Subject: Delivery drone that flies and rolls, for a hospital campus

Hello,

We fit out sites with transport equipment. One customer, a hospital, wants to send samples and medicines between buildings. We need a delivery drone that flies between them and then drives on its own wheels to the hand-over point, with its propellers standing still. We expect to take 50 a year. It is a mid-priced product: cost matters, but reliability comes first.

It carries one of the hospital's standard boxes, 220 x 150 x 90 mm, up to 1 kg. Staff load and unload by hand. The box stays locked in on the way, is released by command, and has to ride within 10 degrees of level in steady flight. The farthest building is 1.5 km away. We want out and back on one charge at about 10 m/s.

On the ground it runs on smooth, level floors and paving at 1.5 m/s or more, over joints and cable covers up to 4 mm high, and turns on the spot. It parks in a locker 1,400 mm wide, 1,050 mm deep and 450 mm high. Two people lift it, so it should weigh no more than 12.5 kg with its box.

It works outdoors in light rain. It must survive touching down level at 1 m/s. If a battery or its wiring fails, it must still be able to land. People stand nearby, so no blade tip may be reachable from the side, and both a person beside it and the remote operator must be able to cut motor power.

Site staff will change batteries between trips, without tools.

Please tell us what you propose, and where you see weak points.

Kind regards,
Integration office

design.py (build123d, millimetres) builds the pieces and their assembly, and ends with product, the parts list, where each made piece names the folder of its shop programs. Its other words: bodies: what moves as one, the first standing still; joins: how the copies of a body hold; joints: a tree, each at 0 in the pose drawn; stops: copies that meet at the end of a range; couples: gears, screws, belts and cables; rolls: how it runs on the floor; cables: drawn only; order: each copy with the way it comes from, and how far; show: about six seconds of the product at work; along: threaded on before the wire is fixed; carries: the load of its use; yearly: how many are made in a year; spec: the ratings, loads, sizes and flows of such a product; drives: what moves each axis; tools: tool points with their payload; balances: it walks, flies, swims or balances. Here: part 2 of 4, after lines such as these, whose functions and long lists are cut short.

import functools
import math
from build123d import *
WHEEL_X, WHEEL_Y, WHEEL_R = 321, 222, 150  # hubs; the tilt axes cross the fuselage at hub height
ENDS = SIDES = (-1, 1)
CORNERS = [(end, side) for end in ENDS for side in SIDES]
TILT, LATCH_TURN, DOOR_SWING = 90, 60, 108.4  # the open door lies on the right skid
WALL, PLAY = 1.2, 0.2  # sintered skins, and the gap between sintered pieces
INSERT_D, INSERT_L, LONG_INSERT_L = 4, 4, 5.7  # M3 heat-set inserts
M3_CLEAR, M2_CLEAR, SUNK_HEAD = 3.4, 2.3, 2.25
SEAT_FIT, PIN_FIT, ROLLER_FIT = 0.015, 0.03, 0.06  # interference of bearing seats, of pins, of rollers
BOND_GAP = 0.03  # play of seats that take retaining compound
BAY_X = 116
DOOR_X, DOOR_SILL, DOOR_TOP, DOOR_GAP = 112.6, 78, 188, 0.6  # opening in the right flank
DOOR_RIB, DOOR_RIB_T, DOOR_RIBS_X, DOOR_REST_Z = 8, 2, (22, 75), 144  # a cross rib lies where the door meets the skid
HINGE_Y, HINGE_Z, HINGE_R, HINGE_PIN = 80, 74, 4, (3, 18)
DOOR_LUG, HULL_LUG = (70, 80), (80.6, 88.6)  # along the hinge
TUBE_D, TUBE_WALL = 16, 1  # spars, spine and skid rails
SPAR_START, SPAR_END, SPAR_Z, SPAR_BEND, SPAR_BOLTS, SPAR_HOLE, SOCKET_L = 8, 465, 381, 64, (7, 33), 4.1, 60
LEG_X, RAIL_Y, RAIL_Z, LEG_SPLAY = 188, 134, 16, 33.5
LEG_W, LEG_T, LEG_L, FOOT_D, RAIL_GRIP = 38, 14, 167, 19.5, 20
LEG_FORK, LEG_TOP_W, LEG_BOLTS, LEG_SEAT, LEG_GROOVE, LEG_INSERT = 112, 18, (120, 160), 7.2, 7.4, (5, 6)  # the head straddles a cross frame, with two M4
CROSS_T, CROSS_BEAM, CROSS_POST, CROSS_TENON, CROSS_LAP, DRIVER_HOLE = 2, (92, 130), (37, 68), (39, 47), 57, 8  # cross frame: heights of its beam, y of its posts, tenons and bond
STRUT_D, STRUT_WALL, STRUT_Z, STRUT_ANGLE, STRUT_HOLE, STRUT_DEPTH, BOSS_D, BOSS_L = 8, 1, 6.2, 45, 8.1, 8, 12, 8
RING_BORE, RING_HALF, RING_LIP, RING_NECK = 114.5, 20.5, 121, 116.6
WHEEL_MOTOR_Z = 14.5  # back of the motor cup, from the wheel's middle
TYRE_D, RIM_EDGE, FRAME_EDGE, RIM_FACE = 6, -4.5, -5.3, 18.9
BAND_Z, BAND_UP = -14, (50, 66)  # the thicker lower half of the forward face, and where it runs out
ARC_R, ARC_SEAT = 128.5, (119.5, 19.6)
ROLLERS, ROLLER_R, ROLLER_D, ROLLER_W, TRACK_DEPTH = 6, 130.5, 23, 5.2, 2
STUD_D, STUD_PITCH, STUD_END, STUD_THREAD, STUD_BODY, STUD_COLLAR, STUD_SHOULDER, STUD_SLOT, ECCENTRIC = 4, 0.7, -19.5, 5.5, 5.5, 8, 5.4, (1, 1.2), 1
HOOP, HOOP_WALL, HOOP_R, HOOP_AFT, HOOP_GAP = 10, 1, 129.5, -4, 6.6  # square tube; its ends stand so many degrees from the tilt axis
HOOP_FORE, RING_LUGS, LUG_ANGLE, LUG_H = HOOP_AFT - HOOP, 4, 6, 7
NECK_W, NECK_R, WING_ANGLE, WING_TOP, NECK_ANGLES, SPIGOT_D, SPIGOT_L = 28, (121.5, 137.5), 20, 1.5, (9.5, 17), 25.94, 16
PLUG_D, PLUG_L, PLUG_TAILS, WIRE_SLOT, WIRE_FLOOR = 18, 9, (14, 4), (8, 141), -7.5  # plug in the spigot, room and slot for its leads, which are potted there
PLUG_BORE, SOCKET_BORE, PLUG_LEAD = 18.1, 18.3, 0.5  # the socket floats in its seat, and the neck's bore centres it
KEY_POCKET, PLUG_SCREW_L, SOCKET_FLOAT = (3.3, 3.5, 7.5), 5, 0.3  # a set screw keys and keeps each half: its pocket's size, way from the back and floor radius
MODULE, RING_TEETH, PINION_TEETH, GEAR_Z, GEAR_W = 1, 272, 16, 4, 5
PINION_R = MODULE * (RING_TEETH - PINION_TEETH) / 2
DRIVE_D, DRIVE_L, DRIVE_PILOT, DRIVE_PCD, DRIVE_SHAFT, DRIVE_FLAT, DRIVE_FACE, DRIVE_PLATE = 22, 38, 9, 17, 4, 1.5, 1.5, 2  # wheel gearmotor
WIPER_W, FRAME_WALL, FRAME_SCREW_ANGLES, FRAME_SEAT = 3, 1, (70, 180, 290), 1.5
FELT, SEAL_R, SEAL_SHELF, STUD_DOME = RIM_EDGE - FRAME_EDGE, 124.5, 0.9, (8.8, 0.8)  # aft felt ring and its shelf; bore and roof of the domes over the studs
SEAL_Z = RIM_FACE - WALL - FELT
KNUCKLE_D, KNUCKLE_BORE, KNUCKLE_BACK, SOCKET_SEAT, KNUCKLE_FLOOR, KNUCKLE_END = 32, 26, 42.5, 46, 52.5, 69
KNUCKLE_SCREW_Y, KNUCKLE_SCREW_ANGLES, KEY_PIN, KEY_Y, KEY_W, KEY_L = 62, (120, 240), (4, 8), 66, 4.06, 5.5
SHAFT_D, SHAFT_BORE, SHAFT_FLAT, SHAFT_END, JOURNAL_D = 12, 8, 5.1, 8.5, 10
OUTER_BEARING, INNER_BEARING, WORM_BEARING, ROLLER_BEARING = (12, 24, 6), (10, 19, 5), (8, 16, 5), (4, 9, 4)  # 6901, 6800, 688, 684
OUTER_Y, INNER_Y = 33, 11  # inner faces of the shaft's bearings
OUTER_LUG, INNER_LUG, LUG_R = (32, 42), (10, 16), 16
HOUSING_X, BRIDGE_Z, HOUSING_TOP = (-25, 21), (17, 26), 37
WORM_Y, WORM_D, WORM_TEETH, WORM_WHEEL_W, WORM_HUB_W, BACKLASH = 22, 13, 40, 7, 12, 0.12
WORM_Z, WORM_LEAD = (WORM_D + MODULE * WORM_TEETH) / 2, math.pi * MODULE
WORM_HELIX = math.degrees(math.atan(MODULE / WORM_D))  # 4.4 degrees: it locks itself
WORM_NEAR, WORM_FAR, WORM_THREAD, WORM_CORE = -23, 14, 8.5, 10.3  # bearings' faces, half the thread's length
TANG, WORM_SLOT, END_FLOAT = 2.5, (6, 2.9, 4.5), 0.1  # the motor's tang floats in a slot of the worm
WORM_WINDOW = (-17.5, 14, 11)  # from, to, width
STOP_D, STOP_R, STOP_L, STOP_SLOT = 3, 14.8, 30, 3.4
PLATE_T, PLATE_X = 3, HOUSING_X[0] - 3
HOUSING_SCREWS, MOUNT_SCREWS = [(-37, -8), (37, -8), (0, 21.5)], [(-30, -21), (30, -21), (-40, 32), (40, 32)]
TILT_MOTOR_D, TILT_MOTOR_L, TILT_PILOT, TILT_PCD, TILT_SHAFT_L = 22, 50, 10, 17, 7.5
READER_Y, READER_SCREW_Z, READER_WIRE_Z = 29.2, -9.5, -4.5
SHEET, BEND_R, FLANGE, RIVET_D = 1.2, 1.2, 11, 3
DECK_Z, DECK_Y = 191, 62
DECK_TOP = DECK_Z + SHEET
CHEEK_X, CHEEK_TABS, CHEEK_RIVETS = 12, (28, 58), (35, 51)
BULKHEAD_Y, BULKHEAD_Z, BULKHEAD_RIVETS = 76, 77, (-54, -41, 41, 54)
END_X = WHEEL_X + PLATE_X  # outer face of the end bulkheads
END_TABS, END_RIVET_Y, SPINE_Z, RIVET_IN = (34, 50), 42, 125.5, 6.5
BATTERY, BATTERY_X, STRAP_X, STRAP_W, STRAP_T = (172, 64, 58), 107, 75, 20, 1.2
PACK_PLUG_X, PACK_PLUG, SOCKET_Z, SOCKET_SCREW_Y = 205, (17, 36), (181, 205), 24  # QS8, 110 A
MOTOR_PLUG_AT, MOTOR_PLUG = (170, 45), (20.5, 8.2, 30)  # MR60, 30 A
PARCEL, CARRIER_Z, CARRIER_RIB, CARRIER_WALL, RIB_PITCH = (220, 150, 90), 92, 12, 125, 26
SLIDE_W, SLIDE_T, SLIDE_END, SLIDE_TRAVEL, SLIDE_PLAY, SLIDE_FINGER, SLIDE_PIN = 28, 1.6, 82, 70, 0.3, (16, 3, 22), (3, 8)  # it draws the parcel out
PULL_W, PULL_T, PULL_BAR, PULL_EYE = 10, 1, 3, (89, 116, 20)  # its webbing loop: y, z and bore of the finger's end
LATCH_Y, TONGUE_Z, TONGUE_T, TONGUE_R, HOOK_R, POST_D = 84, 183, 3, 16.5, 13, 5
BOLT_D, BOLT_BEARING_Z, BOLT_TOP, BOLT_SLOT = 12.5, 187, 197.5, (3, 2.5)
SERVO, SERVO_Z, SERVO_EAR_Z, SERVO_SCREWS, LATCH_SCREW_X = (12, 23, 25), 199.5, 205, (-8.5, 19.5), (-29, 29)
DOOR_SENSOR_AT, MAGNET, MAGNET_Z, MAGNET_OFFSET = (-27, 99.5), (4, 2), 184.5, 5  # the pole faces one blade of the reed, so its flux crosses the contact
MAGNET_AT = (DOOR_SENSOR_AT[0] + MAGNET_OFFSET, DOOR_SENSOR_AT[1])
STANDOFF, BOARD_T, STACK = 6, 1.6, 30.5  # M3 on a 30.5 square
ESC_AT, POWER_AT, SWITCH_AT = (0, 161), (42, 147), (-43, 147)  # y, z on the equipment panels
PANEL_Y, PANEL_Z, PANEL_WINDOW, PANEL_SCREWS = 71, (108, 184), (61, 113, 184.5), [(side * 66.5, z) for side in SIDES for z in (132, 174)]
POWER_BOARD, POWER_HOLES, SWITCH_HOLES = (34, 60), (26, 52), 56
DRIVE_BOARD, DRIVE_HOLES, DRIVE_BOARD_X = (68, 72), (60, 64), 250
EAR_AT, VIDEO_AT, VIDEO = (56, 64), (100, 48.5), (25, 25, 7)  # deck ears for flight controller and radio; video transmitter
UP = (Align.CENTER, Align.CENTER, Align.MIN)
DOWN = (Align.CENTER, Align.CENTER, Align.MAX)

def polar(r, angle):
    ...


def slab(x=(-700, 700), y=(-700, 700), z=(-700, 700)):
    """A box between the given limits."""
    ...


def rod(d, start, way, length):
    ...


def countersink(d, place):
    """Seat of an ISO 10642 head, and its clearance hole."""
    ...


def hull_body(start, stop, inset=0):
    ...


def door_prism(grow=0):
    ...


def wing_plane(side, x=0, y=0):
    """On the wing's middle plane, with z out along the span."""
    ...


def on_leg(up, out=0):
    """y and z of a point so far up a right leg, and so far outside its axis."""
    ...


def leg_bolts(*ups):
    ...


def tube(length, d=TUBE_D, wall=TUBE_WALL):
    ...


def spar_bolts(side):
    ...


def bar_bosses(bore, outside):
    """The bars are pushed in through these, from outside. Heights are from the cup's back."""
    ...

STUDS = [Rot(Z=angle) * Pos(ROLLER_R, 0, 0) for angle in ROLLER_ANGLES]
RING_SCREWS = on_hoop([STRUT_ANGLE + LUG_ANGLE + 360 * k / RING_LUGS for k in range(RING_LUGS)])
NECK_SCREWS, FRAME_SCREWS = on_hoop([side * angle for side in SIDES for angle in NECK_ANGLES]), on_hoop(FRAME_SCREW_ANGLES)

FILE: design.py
TRACK_R, FRAME_R = ROLLER_R + ROLLER_D / 2, WHEEL_R - 4


def inner_ring(end):
    """The front propellers pull and the rear ones push, so the backs of the motor cups face each other."""
    skin, seat = RING_BORE + WALL, ARC_SEAT
    shelf = [(RING_LIP, SEAL_Z), (SEAL_R, SEAL_Z), (SEAL_R, SEAL_Z - SEAL_SHELF), (RING_LIP - SEAL_SHELF, SEAL_Z - SEAL_SHELF), (RING_LIP - SEAL_SHELF, RING_HALF - 2.3)]  # for the aft felt
    motor = Pos(0, 0, -end * WHEEL_MOTOR_Z) * Rot(X=90 - 90 * end)
    with BuildPart() as ring:
        with BuildSketch(Plane.YZ):
            with BuildLine():
                ThreePointArc((RING_BORE, RING_HALF - 4), (RING_BORE + 1.2, RING_HALF - 1.2), (RING_BORE + 4, RING_HALF))
                Polyline((RING_BORE + 4, RING_HALF), (seat[0], RING_HALF), seat, (RING_LIP, seat[1]), *shelf, (RING_NECK, RING_HALF - 2.6), (skin, RING_HALF - 5),
                         (skin, 5 - RING_HALF), (RING_NECK, 3 - RING_HALF), (RING_NECK, -RING_HALF), (RING_BORE + 1.7, -RING_HALF))
                ThreePointArc((RING_BORE + 1.7, -RING_HALF), (RING_BORE + 0.5, 0.5 - RING_HALF), (RING_BORE, 1.7 - RING_HALF))
                Line((RING_BORE, 1.7 - RING_HALF), (RING_BORE, RING_HALF - 4))
            make_face()
        revolve(axis=Axis.Z)
        add(bar_bosses(RING_BORE, RING_NECK - 0.4).moved(motor))
        with BuildSketch(*[Plane.XZ.rotated((0, 0, angle - LUG_ANGLE)) for angle in (0, 180)]):  # the wall is doubled from each bar to its lug
            with Locations((RING_NECK, 0)):
                Rectangle(RING_NECK - RING_BORE - 0.5, 2 * RING_HALF - 6, align=(Align.MAX, Align.CENTER))
        revolve(axis=Axis.Z, revolution_arc=3 * LUG_ANGLE)
        add(rod(STRUT_D + PLAY, (-130, 0, STRUT_Z), (1, 0, 0), 260).moved(motor), mode=Mode.SUBTRACT)
        with BuildSketch(Plane.XY.offset(HOOP_AFT)):  # lugs; their inserts bear on the hoop
            with PolarLocations(HOOP_R, RING_LUGS, LUG_ANGLE):
                Circle(4)
                Rectangle(HOOP_R - skin + 0.6, 8, align=(Align.MAX, Align.CENTER))
                Circle(INSERT_D / 2, mode=Mode.SUBTRACT)
        extrude(amount=LUG_H)
    return ring.part


def make_front_inner_ring():
    return inner_ring(-1)


def make_rear_inner_ring():
    return inner_ring(1)


def arc_trim(outer, span):
    with BuildPart() as arc:
        with BuildSketch(Plane.XZ.rotated((0, 0, 90 - span / 2))) as section:
            with Locations((ARC_SEAT[0] + 0.1, ARC_SEAT[1])):
                Rectangle(outer - ARC_SEAT[0] - 0.1, 2, align=Align.MIN)
            fillet(section.vertices().group_by(Axis.Y)[-1], 0.9)
        revolve(axis=Axis.Z, revolution_arc=span)
    return arc.part


def make_red_arc():
    return arc_trim(ARC_R, 190)


def make_dark_arc():
    return arc_trim(ARC_R - 4.5, 140)


def make_rim():
    pitch, shoulder = MODULE * RING_TEETH / 2, WHEEL_R - 2.6
    tip, root, flank = pitch - 0.9 * MODULE, pitch + 1.25 * MODULE, math.tan(math.radians(20))
    land, gap = TRACK_R - TRACK_DEPTH, math.pi * MODULE / 4 + BACKLASH
    with BuildPart() as rim:
        with BuildSketch(Plane.XZ):
            Polygon((shoulder - 0.6, RIM_EDGE), (shoulder, RIM_EDGE + 1), (shoulder, 4.2), (ARC_R - 1, RIM_FACE), (RING_LIP + 0.7, RIM_FACE), (RING_LIP + 0.7, RIM_FACE - WALL), (ARC_R - 1.4, RIM_FACE - WALL),
                    (root + 0.6, GEAR_Z + GEAR_W + 0.7), (root + 0.6, GEAR_Z), (land, GEAR_Z), (land, 0.6 + TRACK_DEPTH), (TRACK_R, 0.6), (TRACK_R, -0.6), (land, -0.6 - TRACK_DEPTH), (land, RIM_EDGE), align=None)
            with Locations((WHEEL_R - TYRE_D / 2, 0)):
                Circle(TYRE_D / 2, mode=Mode.SUBTRACT)
        revolve(axis=Axis.Z)
        with BuildSketch(Plane.XY.offset(GEAR_Z)):  # internal gear
            Circle(root + 1.2)
            corners = [(tip, -gap - (pitch - tip) * flank), (root, -gap + (root - pitch) * flank), (root, gap - (root - pitch) * flank), (tip, gap + (pitch - tip) * flank)]
            Polygon(*[polar(r, 360 * k / RING_TEETH + math.degrees(side / r)) for k in range(RING_TEETH) for r, side in corners], align=None, mode=Mode.SUBTRACT)
        extrude(amount=GEAR_W)
    return rim.part


def make_tyre():
    with BuildPart() as tyre:
        Torus(WHEEL_R - TYRE_D / 2, TYRE_D / 2)
    return tyre.part


def felt_ring(outer, inner):
    """It shuts a gap of the rim against grit and spray, and is left unsqueezed so that it doesn't drag."""
    with BuildPart() as ring:
        with BuildSketch():
            Circle(outer)
            Circle(inner, mode=Mode.SUBTRACT)
        extrude(amount=FELT)
    return ring.part


def make_rim_wiper():
    return felt_ring(FRAME_R, FRAME_R - WIPER_W)


def make_rim_seal():
    return felt_ring(SEAL_R, RING_LIP + 0.1)


ROLLER_BORE, ROLLER_SHOULDER, ROLLER_FLANK, RACE = ROLLER_BEARING[1] - ROLLER_FIT, ROLLER_BEARING[1] - 0.6, 2.1, ROLLER_BEARING[2] / 2
ROLLER_LIP, ROLLER_LEAD, ROLLER_RELIEF = ROLLER_BEARING[1] - 0.3, (0.2, 0.45), (6, 2, 1.6)  # bore of the lip; rise and length of its lead-in; radius, width and depth of the groove behind it
ROLLER_MOUTH = [(ROLLER_LIP / 2 + ROLLER_LEAD[0], ROLLER_W / 2), (ROLLER_LIP / 2, ROLLER_W / 2 - ROLLER_LEAD[1]), (ROLLER_LIP / 2, RACE / 2), (ROLLER_SHOULDER / 2, 0)]


def make_roller():
    """Its bearing snaps past a lip onto a shoulder. A groove in the face leaves the lip on a thin wall that gives."""
    face, crown, (radius, width, depth) = ROLLER_W / 2, ROLLER_D / 2, ROLLER_RELIEF
    with BuildPart() as roller:
        with BuildSketch(Plane.XZ):
            Polygon((ROLLER_SHOULDER / 2, -face), (crown - ROLLER_FLANK, -face), (crown, ROLLER_FLANK - face), (crown, face - ROLLER_FLANK), (crown - ROLLER_FLANK, face), *ROLLER_MOUTH, align=None)
            Rectangle(ROLLER_BORE, 2 * RACE, mode=Mode.SUBTRACT)
            with Locations((radius, face)):
                Rectangle(width, depth, align=(Align.CENTER, Align.MAX), mode=Mode.SUBTRACT)
        revolve(axis=Axis.Z)
    return roller.part


STUD_JOURNAL = [(ROLLER_BEARING[0] / 2 - 0.3, RACE), (ROLLER_BEARING[0] / 2 - BOND_GAP / 2, RACE - 0.3), (ROLLER_BEARING[0] / 2 - BOND_GAP / 2, -RACE), (STUD_SHOULDER / 2, -RACE), (STUD_SHOULDER / 2, HOOP_AFT + 1)]
STUD_SHANK = [(STUD_D / 2 - 0.5, STUD_END), (STUD_D / 2, STUD_END + 0.5), (STUD_D / 2, HOOP_FORE + HOOP_WALL), (STUD_BODY / 2, HOOP_FORE + HOOP_WALL), (STUD_BODY / 2, HOOP_AFT + PLAY), (STUD_COLLAR / 2, HOOP_AFT + PLAY), (STUD_COLLAR / 2, HOOP_AFT + 1)]


def make_roller_stud():
    """Turned by its slot, it moves the roller 1 mm in or out: the play of the rim and the mesh of the pinion are set so, and its nut locks it."""
    with BuildPart() as stud:
        add(turned((0, STUD_END), *STUD_SHANK, (0, HOOP_AFT + 1)))
        add(turned((0, RACE), *STUD_JOURNAL, (0, HOOP_AFT + 1)).moved(Pos(0, ECCENTRIC, 0)))
        with Locations((0, 0, STUD_END)):
            Box(STUD_SLOT[0], 2 * STUD_D, STUD_SLOT[1], align=UP, mode=Mode.SUBTRACT)
    return stud.part


STUD_HOLE, BODY_HOLE, HEAD_HOLE, FRAME_PILOT = STUD_D + 0.1, STUD_BODY + 0.05, 5.7, 1.7
STUD_SEATS = [stud * Pos(0, 0, HOOP_AFT) for stud in STUDS]
HOOP_HOLES = [(STUD_HOLE, STUD_SEATS, 2), (BODY_HOLE, STUD_SEATS, 1), (M3_CLEAR, RING_SCREWS + NECK_SCREWS, 2), (HEAD_HOLE, RING_SCREWS + NECK_SCREWS, 1), (FRAME_PILOT, FRAME_SCREWS, 1)]  # size, places, walls


def make_wheel_hoop():
    """The wheel's backbone, inside its forward face: it carries the rollers and the inner ring. Each screw and stud clamps one wall only."""
    with BuildPart() as hoop:
        with BuildSketch(Plane.XZ.rotated((0, 0, HOOP_GAP))):
            with Locations((HOOP_R, HOOP_AFT - HOOP / 2)):
                Rectangle(HOOP, HOOP)
                Rectangle(HOOP - 2 * HOOP_WALL, HOOP - 2 * HOOP_WALL, mode=Mode.SUBTRACT)
        revolve(axis=Axis.Z, revolution_arc=360 - 2 * HOOP_GAP)
        for d, places, walls in HOOP_HOLES:
            with Locations(*places):
                Cylinder(d / 2, 0.75 * HOOP * walls, align=DOWN, mode=Mode.SUBTRACT)
    return hoop.part


def frame_cone(wall, band):
    """The forward face of a wheel: its plain cone, or the fuller band of its lower half."""
    edge, bore = FRAME_R - 1.3 * wall, RING_NECK + PLAY - wall
    slope = [(edge, FRAME_EDGE - 0.7 + wall), (ARC_R + 1.5 - wall / 2, wall - RING_HALF)]
    if band:
        slope = [(edge, BAND_Z + 2 + wall / 2), (edge - 3, BAND_Z - 0.5 + wall), (ARC_R + 2.5 - wall / 2, wall - RING_HALF)]
    with BuildPart() as cone:
        with BuildSketch(Plane.XZ):
            Polygon((bore, FRAME_EDGE + 2 * wall), (edge, FRAME_EDGE + 2 * wall), *slope, (bore, wall - RING_HALF), align=None)
        revolve(axis=Axis.Z)
        if band:
            with BuildSketch(Plane.YZ):
                Polygon((-200, 0), (BAND_UP[1] + 10 - 2 * wall, 0), (BAND_UP[0] - 12 - 2 * wall, -RING_HALF - 1), (-200, -RING_HALF - 1), align=None)
            extrude(amount=200, both=True, mode=Mode.INTERSECT)
    return cone.part


DRIVE_PLACE = Pos(PINION_R, 0, DRIVE_FACE)
DRIVE_SCREWS = [Pos(0, side * DRIVE_PCD / 2, DRIVE_PLATE) for side in SIDES]
SPIGOT_X, FLANGE_T = WHEEL_Y - KNUCKLE_END, 2
PLUG_BACK = SOCKET_SEAT + 2 * PLUG_L
PLUG_X = WHEEL_Y - PLUG_BACK  # back of the wheel's plug
IN_KNUCKLE = Location(Plane((WHEEL_Y, 0, 0), x_dir=(0, 0, 1), z_dir=(-1, 0, 0)))
KEY_PLACE = Pos(WHEEL_Y - KEY_Y, 0, KNUCKLE_D / 2 - 0.5 - KEY_PIN[1])


def knuckle_screws():
    """Heads of the screws in a knuckle: z outward from the craft's middle plane, x aft."""
    return [Location(Plane((*polar(KNUCKLE_D / 2 - 0.4, a), KNUCKLE_SCREW_Y), z_dir=(*polar(1, a), 0))) for a in KNUCKLE_SCREW_ANGLES]


def plug_screws():
    """Tops of the set screws of socket and plug, in a knuckle. That of the socket lies forward and stops short of its pocket's floor; that of the plug lies in line with the key pin."""
    _, back, floor = KEY_POCKET
    return [Location(Plane((way * (floor + PLUG_SCREW_L + short), 0, z), z_dir=(way, 0, 0))) for way, z, short in ((-1, SOCKET_SEAT + back, SOCKET_FLOAT), (1, PLUG_BACK - back, 0))]


def neck_wings():
    with BuildSketch() as wings:
        Circle(NECK_R[1])
        Circle(NECK_R[0], mode=Mode.SUBTRACT)
        Polygon((0, 0), polar(200, -WING_ANGLE), polar(200, WING_ANGLE), align=None, mode=Mode.INTERSECT)
        fillet(wings.vertices().filter_by(lambda v: abs(v.Y) > 1), 3)
    return wings.sketch


def make_wheel_neck():
    """It joins both ends of the hoop, seats the gearmotor, passes the tyre on its forward side and plugs into the knuckle at +x."""
    fore, root, slot_w, slot_x = -KNUCKLE_D / 2, SPIGOT_X - FLANGE_T, *WIRE_SLOT
    with BuildPart() as neck:
        extrude(neck_wings().moved(Pos(0, 0, FRAME_EDGE)), DRIVE_FACE + DRIVE_PLATE - FRAME_EDGE)
        add([slab(y=(side * NECK_W / 2, side * 60), z=(WING_TOP, 10)) for side in SIDES], mode=Mode.SUBTRACT)
        add(slab((0, root), (-NECK_W / 2, NECK_W / 2), (fore, FRAME_EDGE)) - rod(2 * NECK_R[0], (0, 0, -20), (0, 0, 1), 20))
        with BuildSketch(Plane.XY):
            Polygon((root, 0), (root, KNUCKLE_D / 2), (SPIGOT_X, KNUCKLE_D / 2), (SPIGOT_X, SPIGOT_D / 2), (SPIGOT_X + SPIGOT_L - 0.5, SPIGOT_D / 2), (SPIGOT_X + SPIGOT_L, SPIGOT_D / 2 - 0.5),
                    (SPIGOT_X + SPIGOT_L, PLUG_BORE / 2 + PLUG_LEAD), (SPIGOT_X + SPIGOT_L - PLUG_LEAD, PLUG_BORE / 2), (PLUG_X, PLUG_BORE / 2), (PLUG_X, 0), align=None)
        revolve(axis=Axis.X)
        add([slab(y=(side * NECK_W / 2, side * 60), z=(-20, HOOP_AFT)) for side in SIDES], mode=Mode.SUBTRACT)
        add(rod(PLUG_TAILS[0], (PLUG_X, 0, 0), (-1, 0, 0), PLUG_TAILS[1]), mode=Mode.SUBTRACT)
        with BuildSketch(Plane.XY.offset(WIRE_FLOOR)):
            SlotCenterPoint(((slot_x + PLUG_X) / 2, 0), (PLUG_X - slot_w / 2, 0), slot_w)
        extrude(amount=-10, mode=Mode.SUBTRACT)
        add(rod(slot_w, (PLUG_X - 1, 0, -3), (0, 0, -1), 20), mode=Mode.SUBTRACT)
        with Locations(DRIVE_PLACE):
            Cylinder(DRIVE_D / 2 + 0.1, 30, align=DOWN, mode=Mode.SUBTRACT)
            Cylinder(DRIVE_PILOT / 2 + 0.025, 10, mode=Mode.SUBTRACT)
        add([countersink(2, DRIVE_PLACE * place) for place in DRIVE_SCREWS], mode=Mode.SUBTRACT)
        with Locations(*NECK_SCREWS):
            Cylinder(1.5, 20, align=DOWN, mode=Mode.SUBTRACT)
        with Locations(*[IN_KNUCKLE * place for place in knuckle_screws()]):
            Cylinder(1.5, 10, align=DOWN, mode=Mode.SUBTRACT)
        with Locations(IN_KNUCKLE * plug_screws()[1]):
            Cylinder(1.5, 10, mode=Mode.SUBTRACT)
        with Locations(KEY_PLACE * Pos(0, 0, -3)):
            Cylinder((KEY_PIN[0] - PIN_FIT) / 2, 20, align=UP, mode=Mode.SUBTRACT)
    return neck.part


def frame_blister(wall):
    """Over the neck and its leads."""
    with BuildPart() as blister:
        for x, width in ((ARC_R - 5, 64), (WHEEL_R - 8, 42), (SPIGOT_X - FLANGE_T - wall, NECK_W + 6)):
            with BuildSketch(Plane.YZ.offset(x)) as section:
                with Locations((0, FRAME_EDGE + wall)):
                    Rectangle(width - 2.4 * wall, RING_HALF + FRAME_EDGE, align=(Align.CENTER, Align.MAX))
                fillet(section.vertices().group_by(Axis.Y)[0], 5 - wall)
        loft(ruled=True)
        with Locations((PINION_R, 0, HOOP_FORE)):  # the gearmotor is longer than the wheel is deep forward of its seat, so its barrel stands out forward
            Cylinder(DRIVE_D / 2 + 0.4 + FRAME_WALL - wall, DRIVE_L + HOOP_FORE - DRIVE_FACE + 0.4 + FRAME_WALL - wall, align=DOWN)
        fillet(blister.edges().filter_by(GeomType.CIRCLE).sort_by(Axis.Z)[0], 1.5 - wall)
    return blister.part


def make_left_wheel_frame():
    """The fixed forward face of a wheel: a closed skin that is screwed over hoop, neck and leads once the rollers are set."""
    bore, roof = STUD_DOME
    with BuildPart() as kept:  # lip for the wiper, and seats of the screws
        with Locations((0, 0, FRAME_EDGE - FRAME_WALL)):
            Cylinder(SPIGOT_X, 5, align=UP)
            Cylinder(FRAME_R - WIPER_W - 0.5, 5, align=UP, mode=Mode.SUBTRACT)
        with Locations(*FRAME_SCREWS):
            Cylinder(4, 10, align=UP)
    with BuildPart() as frame:
        add([frame_cone(0, False), frame_cone(0, True), frame_blister(0)])
        dome = turned((0, -RING_HALF), (bore / 2 + 0.5, -RING_HALF), (bore / 2 + FRAME_WALL, 0.5 - RING_HALF), (bore / 2 + FRAME_WALL, HOOP_FORE + 2), (0, HOOP_FORE + 2))
        add([dome.moved(stud) for stud in STUDS])  # over the studs' nuts
        add([frame_cone(FRAME_WALL, band) - kept.part for band in (False, True)], mode=Mode.SUBTRACT)
        add(frame_blister(FRAME_WALL) - kept.part, mode=Mode.SUBTRACT)
        add([slab((PINION_R, 200), (-NECK_W / 2 - PLAY, NECK_W / 2 + PLAY), (-KNUCKLE_D / 2 - PLAY, 0)), rod(2 * (RING_NECK + PLAY), (0, 0, -RING_HALF - 0.3), (0, 0, 1), 30)], mode=Mode.SUBTRACT)
        with Locations(*[stud * Pos(0, 0, roof - RING_HALF) for stud in STUDS]):
            Cylinder(bore / 2, HOOP, align=UP, mode=Mode.SUBTRACT)
        with Locations(*[place * Pos(0, 0, FRAME_SEAT) for place in FRAME_SCREWS]):
            Cylinder(2.5, 10, align=UP, mode=Mode.SUBTRACT)
            Cylinder(1.25, 10, mode=Mode.SUBTRACT)
    return frame.part


def make_right_wheel_frame():
    return mirror(make_left_wheel_frame(), Plane.YZ)


def gear_outline(teeth, z=0, turn=0):
    """Involute teeth of 20 degrees, one of them on +x."""
    pitch = MODULE * teeth / 2
    base, tip, root = pitch * math.cos(math.radians(20)), pitch + MODULE, pitch - 1.25 * MODULE
    involute = lambda r: math.tan(math.acos(base / r)) - math.acos(base / r)
    half = lambda r: math.degrees((math.pi * MODULE - BACKLASH) / 4 / pitch + involute(pitch) - involute(max(r, base)))
    start, edges = max(base, root + 0.1), []
    for k in range(teeth):
        at = lambda r, side, k=k: (*polar(r, turn + 360 * k / teeth + side * half(r)), z)
        for side in SIDES:
            edges += [Edge.make_line(at(root, side), at(start, side)), Edge.make_three_point_arc(at(start, side), at((start + tip) / 2, side), at(tip, side))]
        edges += [Edge.make_line(at(tip, -1), at(tip, 1)), Edge.make_line(at(root, 1), at(root, -1, k + 1))]
    return Wire.combine(edges)[0]


def flat_bore(d, flat):
    """A round section with a flat at +x."""
    with BuildSketch() as section:
        Circle(d / 2)
        with Locations((flat, 0)):
            Rectangle(d, d, align=(Align.MIN, Align.CENTER), mode=Mode.SUBTRACT)
    return section.sketch


PINION_BORE = (DRIVE_SHAFT + BOND_GAP, DRIVE_FLAT + BOND_GAP / 2)


def make_pinion():
    with BuildPart() as pinion:
        extrude(Face(gear_outline(PINION_TEETH)), GEAR_W, dir=(0, 0, 1))
        extrude(flat_bore(*PINION_BORE), GEAR_W, mode=Mode.SUBTRACT)
    return pinion.part


# ======== Tilt drives

WIRE_CHAMFER = 0.3

KNUCKLE_OUTSIDE = [(JOURNAL_D / 2 - 0.3, SHAFT_END), (JOURNAL_D / 2, SHAFT_END + 0.3), (JOURNAL_D / 2, INNER_LUG[1] + 0.2), (SHAFT_D / 2 - 0.4, INNER_LUG[1] + 0.2), (SHAFT_D / 2, INNER_LUG[1] + 0.6),
                   (SHAFT_D / 2, OUTER_Y + OUTER_BEARING[2]), (7.5, OUTER_Y + OUTER_BEARING[2]), (7.5, KNUCKLE_BACK), (KNUCKLE_D / 2 - 1, KNUCKLE_BACK), (KNUCKLE_D / 2, KNUCKLE_BACK + 1), (KNUCKLE_D / 2, KNUCKLE_END)]
KNUCKLE_INSIDE = [(KNUCKLE_BORE / 2 + 0.5, KNUCKLE_END), (KNUCKLE_BORE / 2, KNUCKLE_END - 0.5), (KNUCKLE_BORE / 2, KNUCKLE_FLOOR),
                  (SOCKET_BORE / 2 + PLUG_LEAD, KNUCKLE_FLOOR), (SOCKET_BORE / 2, KNUCKLE_FLOOR - PLUG_LEAD), (SOCKET_BORE / 2, SOCKET_SEAT)]
FUNNEL = [(PLUG_TAILS[0] / 2, SOCKET_SEAT), (SHAFT_BORE / 2, SOCKET_SEAT - (PLUG_TAILS[0] - SHAFT_BORE) / 2)]  # it gathers the socket's tails into the shaft
CLIP_GROOVE, BORE_GROOVE = (9.6, 1.1), (25.2, 1.3)  # DIN 471 10 x 1 and DIN 472 24 x 1.2
KEY_CORNER = 1.8


def make_knuckle():
    """The knuckle and its hollow tilt shaft in one; z runs outward from the craft's middle plane."""
    with BuildPart() as knuckle:
        with BuildSketch(Plane.XZ):
            Polygon(*KNUCKLE_OUTSIDE, *KNUCKLE_INSIDE, *FUNNEL, (SHAFT_BORE / 2, SHAFT_END + WIRE_CHAMFER), (SHAFT_BORE / 2 + WIRE_CHAMFER, SHAFT_END), align=None)
            with Locations((CLIP_GROOVE[0] / 2, INNER_Y)):
                Rectangle(2, CLIP_GROOVE[1], align=(Align.MIN, Align.MAX), mode=Mode.SUBTRACT)
        revolve(axis=Axis.Z)
        add(slab((SHAFT_FLAT, 10), (-10, 10), (INNER_LUG[1], OUTER_LUG[0])), mode=Mode.SUBTRACT)
        with BuildSketch(Plane.YZ):
            with Locations((0, KNUCKLE_END)):
                RectangleRounded(KEY_W, 2 * KEY_L, KEY_CORNER)
        extrude(amount=KNUCKLE_D, mode=Mode.SUBTRACT)
        add([countersink(3, place) for place in knuckle_screws()], mode=Mode.SUBTRACT)
        with Locations(plug_screws()[0]):
            Cylinder(1.5, 10, mode=Mode.SUBTRACT)
    return knuckle.part


def rounded_outline(corners):
    """A face from corners (u, v, radius)."""
    with BuildSketch() as outline:
        Polygon(*[c[:2] for c in corners], align=None)
        for u, v, radius in corners:
            if radius:
                fillet(outline.vertices().sort_by_distance((u, v, 0))[0], radius)
    return outline.sketch


def both_sides(corners):
    return corners + [(-u, v, radius) for u, v, radius in corners[::-1]]


def housing_profile():
    low, high = BRIDGE_Z
    return rounded_outline(both_sides([(INNER_LUG[0], low, 5.5), (INNER_LUG[0], -LUG_R, 1), (INNER_LUG[1], -LUG_R, 1), (INNER_LUG[1], low, 5.5), (OUTER_LUG[0], low, 5.5), (OUTER_LUG[0], -LUG_R, 1), (OUTER_LUG[1], -LUG_R, 1),
                                       (OUTER_LUG[1], low + 2, 4), (WORM_Y + 7, HOUSING_TOP, 9), (WORM_Y - 10.5, HOUSING_TOP, 5), (WORM_Y - 10.5, high, 5.5)]))


OUTER_LIP, INNER_LIP, WORM_LIP, HOUSING_TAP, WINDOW_CORNER = 21, 17, 13.6, 8, 3


def make_tilt_housing():
    """One housing carries the shafts and worms of both wheels of an end."""
    with BuildPart() as housing:
        with BuildSketch(Plane.YZ.offset(HOUSING_X[0])):
            add(housing_profile())
        extrude(amount=HOUSING_X[1] - HOUSING_X[0])
        for side in SIDES:
            out = (0, side, 0)
            with BuildSketch(Plane.XZ.offset(-side * OUTER_LUG[0])):  # the outer lug is rounded to clear the skin
                Polygon((0, 0), (0, -40), (40, -40), (40, 50), (LUG_R, 50), (LUG_R, 0), align=None)
                Circle(LUG_R, mode=Mode.SUBTRACT)
            extrude(amount=12, dir=out, mode=Mode.SUBTRACT)
            for d, start, length in ((OUTER_BEARING[1] - SEAT_FIT, OUTER_Y, 12), (OUTER_LIP, INNER_LUG[1] + 9, 12), (BORE_GROOVE[0], OUTER_Y + OUTER_BEARING[2], BORE_GROOVE[1]), (INNER_BEARING[1] - SEAT_FIT, INNER_Y, 12), (INNER_LIP, 5, 12)):
                add(rod(d, (0, side * start, 0), out, length), mode=Mode.SUBTRACT)
            add(rod(STOP_D - PIN_FIT, (-STOP_R, 0, 0), out, 50), mode=Mode.SUBTRACT)
            add(rod(WORM_BEARING[1] - SEAT_FIT, (WORM_FAR + WORM_BEARING[2], side * WORM_Y, WORM_Z), (-1, 0, 0), 50), mode=Mode.SUBTRACT)
            add(rod(WORM_LIP, (0, side * WORM_Y, WORM_Z), (1, 0, 0), 30), mode=Mode.SUBTRACT)
            with BuildSketch(Plane.XY.offset(HOUSING_TOP)):
                with Locations(((WORM_WINDOW[0] + WORM_WINDOW[1]) / 2, side * WORM_Y)):
                    RectangleRounded(WORM_WINDOW[1] - WORM_WINDOW[0], WORM_WINDOW[2], WINDOW_CORNER)
            extrude(amount=-HOUSING_TOP, mode=Mode.SUBTRACT)
        for y, z in HOUSING_SCREWS:
            add([rod(3, (HOUSING_X[0], y, z), (1, 0, 0), HOUSING_TAP), rod(2.5, (HOUSING_X[0], y, z), (1, 0, 0), HOUSING_TAP + 2)], mode=Mode.SUBTRACT)
    return housing.part


TILT_MOTOR_SCREWS = [(side * WORM_Y, WORM_Z + way * TILT_PCD / 2) for side in SIDES for way in SIDES]


def motor_plate_blank():
    with BuildSketch() as blank:
        add(rounded_outline(both_sides([(12, -17, 3), (20, -26, 3), (32, -26, 4), (44, -12, 5), (44.5, 37, 4), (30, 40, 4)])))
        RectangleRounded(18, 22, 4, mode=Mode.SUBTRACT)
        for d, places in ((TILT_PILOT + 0.2, [(side * WORM_Y, WORM_Z) for side in SIDES]), (M3_CLEAR, MOUNT_SCREWS), (3.2, [(side * READER_Y, READER_WIRE_Z) for side in SIDES]), (13, [(side * (WORM_Y - 3), 4) for side in SIDES])):
            with Locations(*places):
                Circle(d / 2, mode=Mode.SUBTRACT)
    return blank.sketch


def make_motor_plate():
    with BuildPart() as plate:
        extrude(motor_plate_blank(), PLATE_T)
        add([countersink(2, Pos(*at, PLATE_T)) for at in TILT_MOTOR_SCREWS], mode=Mode.SUBTRACT)
        add([countersink(3, Pos(*at, 0) * Rot(X=180)) for at in HOUSING_SCREWS], mode=Mode.SUBTRACT)
        with Locations(*[(side * READER_Y, READER_SCREW_Z) for side in SIDES]):
            Hole(M2_CLEAR / 2)
    return plate.part


WORM_JOURNAL = WORM_BEARING[0] / 2
WORM_ENDS = (WORM_NEAR - 1.5, WORM_FAR + WORM_BEARING[2] + 0.5)
WORM_OUTSIDE = [(WORM_JOURNAL - 0.4, WORM_ENDS[0]), (WORM_JOURNAL, WORM_ENDS[0] + 0.4), (WORM_JOURNAL, WORM_NEAR + WORM_BEARING[2]), (WORM_CORE / 2, WORM_NEAR + WORM_BEARING[2]), (WORM_CORE / 2, -WORM_THREAD - 1.5),
                (WORM_D / 2 + MODULE, 0.85 - WORM_THREAD), (WORM_D / 2 + MODULE, WORM_THREAD - 0.85), (WORM_CORE / 2, WORM_THREAD + 1.5), (WORM_CORE / 2, WORM_FAR), (WORM_JOURNAL, WORM_FAR), (WORM_JOURNAL, WORM_ENDS[1] - 0.4), (WORM_JOURNAL - 0.4, WORM_ENDS[1])]
WORM_ROOT, WORM_TIP = WORM_D / 2 - 1.25 * MODULE, 0.8


def make_worm():
    """It runs in waterproof grease."""
    spread = 3 * math.tan(math.radians(20))
    with BuildPart(mode=Mode.PRIVATE) as turn:
        with BuildLine() as helix:
            Helix(WORM_LEAD, WORM_LEAD, WORM_D / 2)
        with BuildSketch(Plane.XZ):
            Polygon((WORM_ROOT, -WORM_TIP / 2), (WORM_ROOT + 3, -WORM_TIP / 2 - spread), (WORM_ROOT + 3, WORM_TIP / 2 + spread), (WORM_ROOT, WORM_TIP / 2), align=None)
        sweep(path=helix.line, is_frenet=True)
    with BuildPart() as worm:
        with BuildSketch(Plane.XZ):
            Polygon((0, WORM_ENDS[0]), *WORM_OUTSIDE, (0, WORM_ENDS[1]), align=None)
        revolve(axis=Axis.Z)
        for k in range(-4, 4):
            add(turn.part.moved(Pos(0, 0, k * WORM_LEAD)), mode=Mode.SUBTRACT)
        with BuildSketch(Plane.XY.offset(WORM_ENDS[0])):
            SlotOverall(*WORM_SLOT[:2])
        extrude(amount=WORM_SLOT[2], mode=Mode.SUBTRACT)
    return worm.part


WORM_HUB_D, HUB_BORE, SPACER_D, SPACER_W = 15, (SHAFT_D + 0.03, SHAFT_FLAT + 0.02), WORM_BEARING[1] - 0.06, WORM_NEAR - HOUSING_X[0] - END_FLOAT


def stop_slots():
    """The stop pin runs in one of these, to 2 degrees past each end of the tilt."""
    with BuildSketch() as slots:
        for start in (0, 180):
            with BuildLine(mode=Mode.PRIVATE) as arc:
                CenterArc((0, 0), STOP_R, start - TILT - 1.2, TILT + 2.4)
            SlotArc(arc.edge(), STOP_SLOT)
    return slots.sketch


def make_worm_wheel():
    twist = math.degrees(WORM_WHEEL_W * math.tan(math.radians(WORM_HELIX)) / (MODULE * WORM_TEETH))
    with BuildPart() as wheel:
        add(Solid.make_loft([gear_outline(WORM_TEETH, side * WORM_WHEEL_W / 2, side * twist) for side in SIDES], ruled=True))
        Cylinder(WORM_HUB_D / 2, WORM_HUB_W)
        extrude(flat_bore(*HUB_BORE), WORM_HUB_W, both=True, mode=Mode.SUBTRACT)
        extrude(stop_slots(), WORM_HUB_W, both=True, mode=Mode.SUBTRACT)
    return wheel.part


def make_worm_spacer():
    with BuildPart() as ring:
        Cylinder(SPACER_D / 2, SPACER_W, align=UP)
        Hole(WORM_LIP / 2)
    return ring.part


# ======== Frame

def flanged(blank, tabs, rivets):
    """A bulkhead with tabs bent toward +z along its edge y = 0, which lies against the deck."""
    outer = BEND_R + SHEET
    with BuildPart() as part:
        extrude(blank, SHEET)
        for start, stop in tabs:
            with BuildSketch(Plane.YZ.offset(start)):
                with Locations((-outer, outer)):
                    Circle(outer)
                    Circle(BEND_R, mode=Mode.SUBTRACT)
                    Rectangle(outer, outer, align=(Align.MIN, Align.MAX), mode=Mode.INTERSECT)
                with Locations((0, outer)):
                    Rectangle(SHEET, FLANGE - outer, align=(Align.MAX, Align.MIN))
            extrude(amount=stop - start)
        add([rod(RIVET_D + 0.1, (x, 1, RIVET_IN), (0, -1, 0), 3) for x in rivets], mode=Mode.SUBTRACT)
    return part.part


BEND_START = -BEND_R - SHEET
STANDOFF_HOLE, CLINCH_M3_HOLE, CLINCH_M4_HOLE = 4.2, 4.2, 5.4


def square(at, width, height):
    return [(at[0] + a * width / 2, at[1] + b * height / 2) for a in SIDES for b in SIDES]


ESC_HOLES, POWER_POSTS = square(ESC_AT, STACK, STACK), square(POWER_AT, *POWER_HOLES)
SWITCH_POSTS = [(SWITCH_AT[0], SWITCH_AT[1] + way * SWITCH_HOLES / 2) for way in SIDES]
BULKHEAD_TABS, END_BULKHEAD_TABS = [(-DECK_Y + 2, DECK_Y - 2)], [(-END_TABS[1], -END_TABS[0]), END_TABS]
CHEEK_FLANGES = [(-CHEEK_TABS[1], -CHEEK_TABS[0]), CHEEK_TABS]
CHEEK_RIVET_Y, END_RIVETS = [side * y for side in SIDES for y in CHEEK_RIVETS], (-END_RIVET_Y, END_RIVET_Y)


def bay_bulkhead_blank():
    with BuildSketch() as blank:
        add(rounded_outline(both_sides([(40, BULKHEAD_Z - DECK_Z, 20), (BULKHEAD_Y, 104 - DECK_Z, 20), (BULKHEAD_Y, -8, 3), (DECK_Y - 2, -6, 1.5), (DECK_Y - 2, BEND_START, 0)])))
        with Locations(*[(y, z - DECK_Z) for y, z in PANEL_SCREWS]):
            Circle(CLINCH_M3_HOLE / 2, mode=Mode.SUBTRACT)
        with Locations((0, SPINE_Z - DECK_Z)):
            Circle(TUBE_D / 2 + 0.1, mode=Mode.SUBTRACT)
        with Locations(*[(y, z - DECK_Z) for y, z in leg_bolts(LEG_BOLTS[0])]):  # the legs' lower screws and their key pass here
            Circle(DRIVER_HOLE / 2, mode=Mode.SUBTRACT)
        half, low, high = PANEL_WINDOW
        add(rounded_outline(both_sides([(y, z - DECK_Z, r) for y, z, r in ((14, SPINE_Z + 12, 5), (22, low, 3), (half, low, 3), (half, high, 3))])), mode=Mode.SUBTRACT)
    return blank.sketch


def make_bay_bulkhead():
    return flanged(bay_bulkhead_blank(), BULKHEAD_TABS, BULKHEAD_RIVETS)


def panel_blank():
    """It carries the power electronics of one end. Four screws free it from inside the parcel bay, and it comes out through the door."""
    with BuildSketch() as blank:
        with Locations((0, PANEL_Z[0])):
            RectangleRounded(2 * PANEL_Y, PANEL_Z[1] - PANEL_Z[0], 4, align=(Align.CENTER, Align.MIN))
        for d, places in ((STANDOFF_HOLE, ESC_HOLES + POWER_POSTS + SWITCH_POSTS), (M3_CLEAR, PANEL_SCREWS)):
            with Locations(*places):
                Circle(d / 2, mode=Mode.SUBTRACT)
        for at, width, height in ((POWER_AT, 28, 40), (SWITCH_AT, 28, 42), (ESC_AT, 20, 30)):
            with Locations(at):
                RectangleRounded(width, height, 8, mode=Mode.SUBTRACT)
    return blank.sketch


def make_equipment_panel():
    with BuildPart() as panel:
        extrude(panel_blank(), SHEET)
    return panel.part


def end_bulkhead_blank():
    hub = WHEEL_R - DECK_Z
    with BuildSketch() as blank:
        add(rounded_outline(both_sides([(38, hub - 36, 5), (END_TABS[1], hub - 22, 5), (END_TABS[1], BEND_START, 0), (END_TABS[0], BEND_START, 0), (END_TABS[0], hub - 13, 3)])))
        with Locations(*[(y, hub + z) for y, z in MOUNT_SCREWS]):
            Circle(CLINCH_M3_HOLE / 2, mode=Mode.SUBTRACT)
        with Locations((0, SPINE_Z - DECK_Z)):
            Circle(TUBE_D / 2 + 0.1, mode=Mode.SUBTRACT)
    return blank.sketch


def make_end_bulkhead():
    return flanged(end_bulkhead_blank(), END_BULKHEAD_TABS, END_RIVETS)


def cross_frame_blank():
    """It ties the two legs of an end together, so that their moments cancel in its beam and not in the skin. Its tenons stand in the deck."""
    (low, high), (inner, outer), (start, stop) = CROSS_BEAM, CROSS_POST, CROSS_TENON
    toe, ear = on_leg(LEG_FORK + 0.5, LEG_T / 2), on_leg(LEG_BOLTS[0] + 4, LEG_T / 2 + 1.5)
    heel = toe[0] - (toe[1] - low) / math.tan(math.radians(LEG_SPLAY))
    with BuildSketch() as blank:
        add(rounded_outline(both_sides([(heel, low, 20), (*toe, 5), (*ear, 5), (outer, high + 6, 10), (outer, DECK_Z - 3, 4), (stop + 3, DECK_Z, 0), (stop, DECK_Z, 0), (stop, DECK_TOP, 0), (start, DECK_TOP, 0),
                                        (start, DECK_Z, 0), (inner, DECK_Z, 0), (inner, high, 8), (7, SPINE_Z + 13, 30)])))
        with Locations((0, SPINE_Z)):
            Circle(TUBE_D / 2 + 0.1, mode=Mode.SUBTRACT)
        with Locations(*leg_bolts(*LEG_BOLTS)):
            Circle(2.05, mode=Mode.SUBTRACT)
        for y, z, d in ((0, 107, 12), (22, 111, 20), (46, 113, 18)):
            with Locations(*{(side * y, z) for side in SIDES}):
                Circle(d / 2, mode=Mode.SUBTRACT)
        with Locations(*[(side * (inner + CROSS_LAP + 6) / 2, DECK_Z - 19) for side in SIDES]):
            SlotOverall(26, 14, rotation=90, mode=Mode.SUBTRACT)
    return blank.sketch


def make_cross_frame():
    with BuildPart() as frame:
        extrude(cross_frame_blank(), CROSS_T)
    return frame.part


def cheek_blank():
    """It stands on the deck, tabs down, and takes the bolts of both spars: nuts on one side, heads on the other."""
    with BuildSketch() as blank:
        add(rounded_outline(both_sides([(CHEEK_TABS[0], -24, 8), (CHEEK_TABS[0], BEND_START, 0), (CHEEK_TABS[1], BEND_START, 0), (CHEEK_TABS[1], -20, 10), (66, -60, 10), (62, -80, 8), (44, -92, 6), (14, -68, 10)])))
        for side, d in ((1, CLINCH_M4_HOLE), (-1, 4.3)):
            with Locations(*[(at.Y, DECK_TOP - at.Z) for at in spar_bolts(side)]):
                Circle(d / 2, mode=Mode.SUBTRACT)
        with Locations(*[(side * 45, -45) for side in SIDES]):
            Circle(11, mode=Mode.SUBTRACT)
    return blank.sketch


def make_cheek():
    return flanged(cheek_blank(), CHEEK_FLANGES, CHEEK_RIVET_Y)


DECK_RIVETS = [(end * x, y) for end in ENDS for x, ys in ((CHEEK_X + SHEET - RIVET_IN, CHEEK_RIVET_Y), (BAY_X + RIVET_IN, BULKHEAD_RIVETS), (END_X - RIVET_IN, END_RIVETS)) for y in ys]
DECK_POSTS = [at for end in ENDS for at in square((end * DRIVE_BOARD_X, 0), *DRIVE_HOLES)]
SOCKET_SCREWS = [(end * PACK_PLUG_X, side * SOCKET_SCREW_Y) for end, side in CORNERS]
LOOP_Y, SLOT_AT = 41, (206, 39)  # leads come up beside the drive boards and beside the packs' sockets


def deck_blank():
    side = [(END_X - 0.5, END_TABS[1], 2), (200, END_TABS[1], 20), (128, DECK_Y, 20)]
    ear = [(EAR_AT[0] + 28, DECK_Y, 4), (EAR_AT[0] + 22, EAR_AT[1] + 21, 4), (44, EAR_AT[1] + 21, 4), (36, LATCH_Y + 19, 4)]
    with BuildSketch() as blank:
        add(rounded_outline(both_sides([(x, -y, r) for x, y, r in side[::-1]] + side + ear)))
        with Locations((sum(SERVO_SCREWS) / 2, LATCH_Y)):  # the latch comes up through here
            RectangleRounded(SERVO[1] + 13, BLOCK_D + 1, 2, mode=Mode.SUBTRACT)
        for d, places in ((RIVET_D + 0.1, DECK_RIVETS), (STANDOFF_HOLE, DECK_POSTS), (CLINCH_M3_HOLE, [(x, LATCH_Y) for x in LATCH_SCREW_X] + SOCKET_SCREWS)):
            with Locations(*places):
                Circle(d / 2, mode=Mode.SUBTRACT)
        for x, ys, width, height, radius in ((41, (0,), 36, 52, 8), (98, (0,), 20, 52, 8), (160, (0,), 60, 56, 8), (DRIVE_BOARD_X + 2, (0,), 56, 50, 8), (PACK_PLUG_X, (0,), PACK_PLUG[0] + 0.6, PACK_PLUG[1] + 0.6, 1),
                                             (SLOT_AT[0] + 2, (-SLOT_AT[1], SLOT_AT[1]), 18, 8, 3), (MOTOR_PLUG_AT[0], (-MOTOR_PLUG_AT[1], MOTOR_PLUG_AT[1]), MOTOR_PLUG[0] + 0.3, MOTOR_PLUG[1] + 0.3, 1),
                                             (DRIVE_BOARD_X, (-LOOP_Y, LOOP_Y), 46, 6, 2.5), (STRAP_X, (-33, 33), STRAP_W + 2, 3, 1)):
            with Locations(*[(end * x, y) for end in ENDS for y in ys]):
                RectangleRounded(width, height, radius, mode=Mode.SUBTRACT)
        with Locations(*[(end * LEG_X, side * sum(CROSS_TENON) / 2) for end, side in CORNERS]):
            Rectangle(CROSS_T + PLAY, CROSS_TENON[1] - CROSS_TENON[0] + 2 * PLAY, mode=Mode.SUBTRACT)
    return blank.sketch


def make_deck():
    with BuildPart() as deck:
        extrude(deck_blank(), SHEET)
    return deck.part


SPINE_L = END_X - BAY_X


def make_spine():
    return tube(SPINE_L)


SOCKET_TOP = 268


def make_spar_socket():
    span = wing_plane(1, 0, SPAR_START)
    across = Vector(0, -span.z_dir.Z, span.z_dir.Y) * (TUBE_D / 2 + 2)
    foot, head = span.offset(-2).origin, span.offset(SOCKET_L).origin
    corners = [(p.Y, p.Z, 1) for p in (foot - across, head - across, head + across)]
    with BuildPart() as socket:
        with BuildSketch(Plane.YZ):
            add(rounded_outline(both_sides([*corners, (corners[2][0] - (corners[2][1] - SOCKET_TOP) / span.z_dir.Z * span.z_dir.Y, SOCKET_TOP, 0)])))
            with Locations((0, SOCKET_TOP - 5.5)):
                SlotOverall(20, 7, mode=Mode.SUBTRACT)
        extrude(amount=CHEEK_X, both=True)
        for side in SIDES:
            with Locations(wing_plane(side, 0, SPAR_START).location):
                Cylinder(TUBE_D / 2 + 0.1, 80, align=UP, mode=Mode.SUBTRACT)
            add([rod(4.3, at - (20, 0, 0), (1, 0, 0), 40) for at in spar_bolts(side)], mode=Mode.SUBTRACT)
    return socket.part


def make_battery_tray():
    length, width = BATTERY[0] + 2 * PLAY, BATTERY[1] + 2 * PLAY
    with BuildPart() as tray:
        with BuildSketch():
            RectangleRounded(length + 2 * WALL, width + 2 * WALL, 4)
        extrude(amount=9)
        with BuildSketch(Plane.XY.offset(WALL)):
            RectangleRounded(length, width, 3)
        extrude(amount=9, mode=Mode.SUBTRACT)
        with BuildSketch():
            for x, size in ((41, 36), (98, 20), (158, 56)):
                with Locations((x - BATTERY_X, 0)):
                    RectangleRounded(size, 52, 8)
            with Locations(*[(STRAP_X - BATTERY_X, side * (width / 2 + 2)) for side in SIDES]):
                Rectangle(STRAP_W + 2, 5.4)
        extrude(amount=9, mode=Mode.SUBTRACT)
    return tray.part


# ======== Parcel bay, door and latch

def tongue():
    """A hook that closes round the door's post at +y. Its inside is true to the axis, so a pull on the door doesn't turn it."""
    stem, (tip, ramp, throat, back) = BOLT_D / 2, (62, 76, 96, 135)
    leave = back + math.degrees(math.acos(stem / TONGUE_R))
    with BuildSketch() as shape:
        with BuildLine():
            TangentArc(polar(stem, throat), polar(HOOK_R, throat), tangent=polar(1, throat + 90))
            RadiusArc(polar(HOOK_R, throat), polar(HOOK_R, ramp), HOOK_R)
            Polyline(polar(HOOK_R, ramp), polar(TONGUE_R - 1.5, tip), polar(TONGUE_R, tip))
            RadiusArc(polar(TONGUE_R, tip), polar(TONGUE_R, back), -TONGUE_R)
            Line(polar(TONGUE_R, back), polar(stem, leave))
            ThreePointArc(polar(stem, leave), polar(stem, -30), polar(stem, throat))
        make_face()
    return shape.sketch


BOLT_CLIP = BOLT_BEARING_Z + INNER_BEARING[2] - TONGUE_Z
BOLT_OUTSIDE = [(TONGUE_R, 0), (TONGUE_R, TONGUE_T), (BOLT_D / 2, TONGUE_T), (BOLT_D / 2, BOLT_BEARING_Z - TONGUE_Z), (JOURNAL_D / 2, BOLT_BEARING_Z - TONGUE_Z), (JOURNAL_D / 2, BOLT_TOP - TONGUE_Z - 0.5), (JOURNAL_D / 2 - 0.5, BOLT_TOP - TONGUE_Z)]


def make_latch_bolt():
    with BuildPart() as bolt:
        with BuildSketch(Plane.XZ):
            Polygon((0, 0), (BOLT_D / 2, 0), *BOLT_OUTSIDE[3:], (0, BOLT_TOP - TONGUE_Z), align=None)
            with Locations((CLIP_GROOVE[0] / 2, BOLT_CLIP)):
                Rectangle(2, CLIP_GROOVE[1], align=Align.MIN, mode=Mode.SUBTRACT)
        revolve(axis=Axis.Z)
        extrude(tongue(), TONGUE_T)
        with Locations((0, 0, BOLT_TOP - TONGUE_Z)):
            Box(20, BOLT_SLOT[0], BOLT_SLOT[1], align=DOWN, mode=Mode.SUBTRACT)
    return bolt.part


BLOCK_D, BLOCK_H, LATCH_SEAT = 23, 9, INNER_BEARING[1] + BOND_GAP


def make_latch_block():
    """It is screwed under the deck, and comes out downward with its servo."""
    with BuildPart() as block:
        with BuildSketch():
            SlotCenterToCenter(LATCH_SCREW_X[1] - LATCH_SCREW_X[0], 10, rotation=90)
        extrude(amount=DECK_Z - BOLT_BEARING_Z)
        Cylinder(BLOCK_D / 2, BLOCK_H, align=UP)
        with Locations(*[(0, y, 0) for y in SERVO_SCREWS]):
            Box(9, 4.6, SERVO_EAR_Z - BOLT_BEARING_Z, align=UP)
        for d, height in ((LATCH_SEAT, INNER_BEARING[2]), (17, INNER_BEARING[2] + 1.8), (JOURNAL_D + 1, 12)):
            Cylinder(d / 2, height, align=UP, mode=Mode.SUBTRACT)
        with Locations(*[(0, y, 0) for y in LATCH_SCREW_X]):
            Hole(M3_CLEAR / 2)
        with Locations(*[(0, y, SERVO_EAR_Z - BOLT_BEARING_Z) for y in SERVO_SCREWS]):
            Cylinder(0.85, 7.5, align=DOWN, mode=Mode.SUBTRACT)
    return block.part


SLIDE_Z, BAY_BACK, SLIDE_PIN_Y = CARRIER_Z - WALL - SLIDE_PLAY - SLIDE_T, 1 - PARCEL[1] / 2 - WALL, 2 * RIB_PITCH  # the slide's underside, the far wall's face


def make_parcel_carrier():
    """The bay's floor and far wall, bonded between the bulkheads. The parcel goes in from the door; the slide runs in windows of the ribs."""
    half, under, bed = PARCEL[1] / 2 + WALL, CARRIER_Z - CARRIER_RIB, SLIDE_Z - SLIDE_PLAY
    wide, narrow = SLIDE_W / 2 + SLIDE_PLAY, SLIDE_FINGER[0] / 2 + SLIDE_PLAY
    with BuildPart() as carrier:
        with BuildSketch(Plane.YZ):
            Polygon((half, CARRIER_Z), (BAY_BACK, CARRIER_Z), (BAY_BACK, CARRIER_WALL), (-half, CARRIER_WALL), (-half, CARRIER_Z - WALL), (half, CARRIER_Z - WALL), align=None)
            with Locations((0, under)):
                with GridLocations(RIB_PITCH, 0, 5, 1):
                    Rectangle(WALL, CARRIER_RIB, align=(Align.CENTER, Align.MIN))
        extrude(amount=BAY_X - SHEET - PLAY, both=True)
        add([slab((end * (BAY_X - 2 * WALL), end * BAY_X), (-53, 53), (under, CARRIER_Z)) for end in ENDS])
        with Locations((0, -RIB_PITCH, under), (0, -2 * RIB_PITCH, under)):  # these ribs are thicker where the finger's slot parts the floor
            Box(2 * SLIDE_W, 3 * WALL, CARRIER_RIB, align=UP)
        add(rod(7, (0, SLIDE_PIN_Y, under), (0, 0, 1), CARRIER_RIB))
        add([slab((-wide, wide), z=(bed, CARRIER_Z - WALL)), slab((-narrow, narrow), (-100, BAY_BACK + SLIDE_TRAVEL + 1), (bed, 200))], mode=Mode.SUBTRACT)
        add(rod(SLIDE_PIN[0] + 0.1, (0, SLIDE_PIN_Y, CARRIER_Z), (0, 0, -1), SLIDE_PIN[1]), mode=Mode.SUBTRACT)
    return carrier.part


def make_parcel_slide():
    """Pulled by its loop, its finger pushes the parcel out to be gripped; the next parcel pushes it home. A pin in its slot stops it both ways."""
    width, thick, height = SLIDE_FINGER
    with BuildPart() as slide:
        with BuildSketch(Plane.XY.offset(SLIDE_Z)):
            with Locations((0, SLIDE_END)):
                RectangleRounded(SLIDE_W, SLIDE_END - BAY_BACK + thick, 3, align=(Align.CENTER, Align.MAX))
            with Locations((0, SLIDE_PIN_Y - SLIDE_TRAVEL / 2)):
                SlotOverall(SLIDE_TRAVEL + SLIDE_PIN[0], SLIDE_PIN[0] + 2 * SLIDE_PLAY, rotation=90, mode=Mode.SUBTRACT)
            with Locations((0, SLIDE_END - PULL_BAR)):
                Rectangle(PULL_W + 1, 2 * PULL_T, align=(Align.CENTER, Align.MAX), mode=Mode.SUBTRACT)
        extrude(amount=SLIDE_T)
        with BuildSketch(Plane.YZ):
            Polygon((BAY_BACK - thick, SLIDE_Z), (BAY_BACK, SLIDE_Z), (BAY_BACK, CARRIER_Z + height), (BAY_BACK - thick / 2, CARRIER_Z + height), align=None)
        extrude(amount=width / 2, both=True)
    return slide.part


def make_pull_loop():
    """It stands inside the shut door, and lies down under a parcel that goes in."""
    bar, eye = Vector(SLIDE_END - PULL_BAR / 2, SLIDE_Z + SLIDE_T / 2), Vector(PULL_EYE[:2])
    small, large, way = PULL_BAR / 2 + 0.3, PULL_EYE[2] / 2, eye - bar
    lean, flare = math.degrees(math.atan2(way.Y, way.X)), 90 + math.degrees(math.asin((large - small) / way.length))
    low, high = [[centre + polar(r, lean + angle) for angle in (flare, middle, -flare)] for centre, r, middle in ((bar, small, 180), (eye, large, 0))]
    with BuildSketch() as inside:
        with BuildLine():
            ThreePointArc(*low)
            ThreePointArc(*high)
            Line(low[0], high[0])
            Line(low[2], high[2])
        make_face()
    with BuildPart() as loop:
        with BuildSketch(Plane.YZ):
            offset(inside.sketch, PULL_T)
            add(inside.sketch, mode=Mode.SUBTRACT)
        extrude(amount=PULL_W / 2, both=True)
    return loop.part


POST_Y, STRIKER_Y, STRIKER_W, STRIKER_H, STRIKER_Z = LATCH_Y + HOOK_R - POST_D / 2 - 0.3, 104, 20, 7, TONGUE_Z - 4
STRIKER_SCREWS = [Pos(side * 5, STRIKER_Y + 4, STRIKER_Z) * Rot(X=-90) for side in SIDES]
DOOR_ARM = (STRIKER_Z - STRIKER_H / 2, STRIKER_Z + STRIKER_H / 2)


def make_parcel_door():
    """Unlatched it falls open until it lies on the skid's rail, out of the parcel's way; it is shut by hand."""
    with BuildPart() as ribs:
        add([slab(y=(DOOR_SILL, 120), z=(z - DOOR_RIB_T, z)) for z in (DOOR_ARM[1], DOOR_REST_Z + DOOR_RIB_T / 2)])
        add([slab((end * x - DOOR_RIB_T / 2, end * x + DOOR_RIB_T / 2), (DOOR_SILL, 120), (0, DOOR_ARM[1])) for x in DOOR_RIBS_X for end in ENDS])
        add(hull_body(-124, 124, DOOR_RIB), mode=Mode.SUBTRACT)
        add(slab((-STRIKER_W / 2 - PLAY, STRIKER_W / 2 + PLAY), (0, STRIKER_Y), (DOOR_ARM[0] - 1, DECK_Z)), mode=Mode.SUBTRACT)
        add(slab((-STRIKER_W / 2, STRIKER_W / 2), (STRIKER_Y, 120), (DOOR_ARM[0] - 1, DOOR_ARM[1] + 1)))  # pad of the striker
        add(slab((MAGNET_AT[0] - 4, MAGNET_AT[0] + 4), (MAGNET_AT[1] - 4, 120), (DOOR_ARM[0], MAGNET_Z)))
    with BuildPart() as door:
        add(hull_body(-128, 128) & door_prism(-DOOR_GAP))
        for end in ENDS:
            with BuildSketch(Plane.YZ.offset(end * DOOR_LUG[0])):
                with Locations((HINGE_Y, HINGE_Z)):
                    Circle(HINGE_R)
                    Polygon((0, 0), (HINGE_R, 0), (9, 22), (0, 22), align=None)
                    Circle(HINGE_PIN[0] / 2 + 0.15, mode=Mode.SUBTRACT)
            extrude(amount=end * (DOOR_LUG[1] - DOOR_LUG[0]))
        add(hull_body(-126, 126, WALL) - ribs.part, mode=Mode.SUBTRACT)
        with Locations(*STRIKER_SCREWS):
            Cylinder(3, 10, align=UP, mode=Mode.SUBTRACT)
            Cylinder(1.6, 10, mode=Mode.SUBTRACT)
        add(rod(MAGNET[0] + PLAY, (*MAGNET_AT, MAGNET_Z), (0, 0, -1), MAGNET[1]), mode=Mode.SUBTRACT)
    return door.part
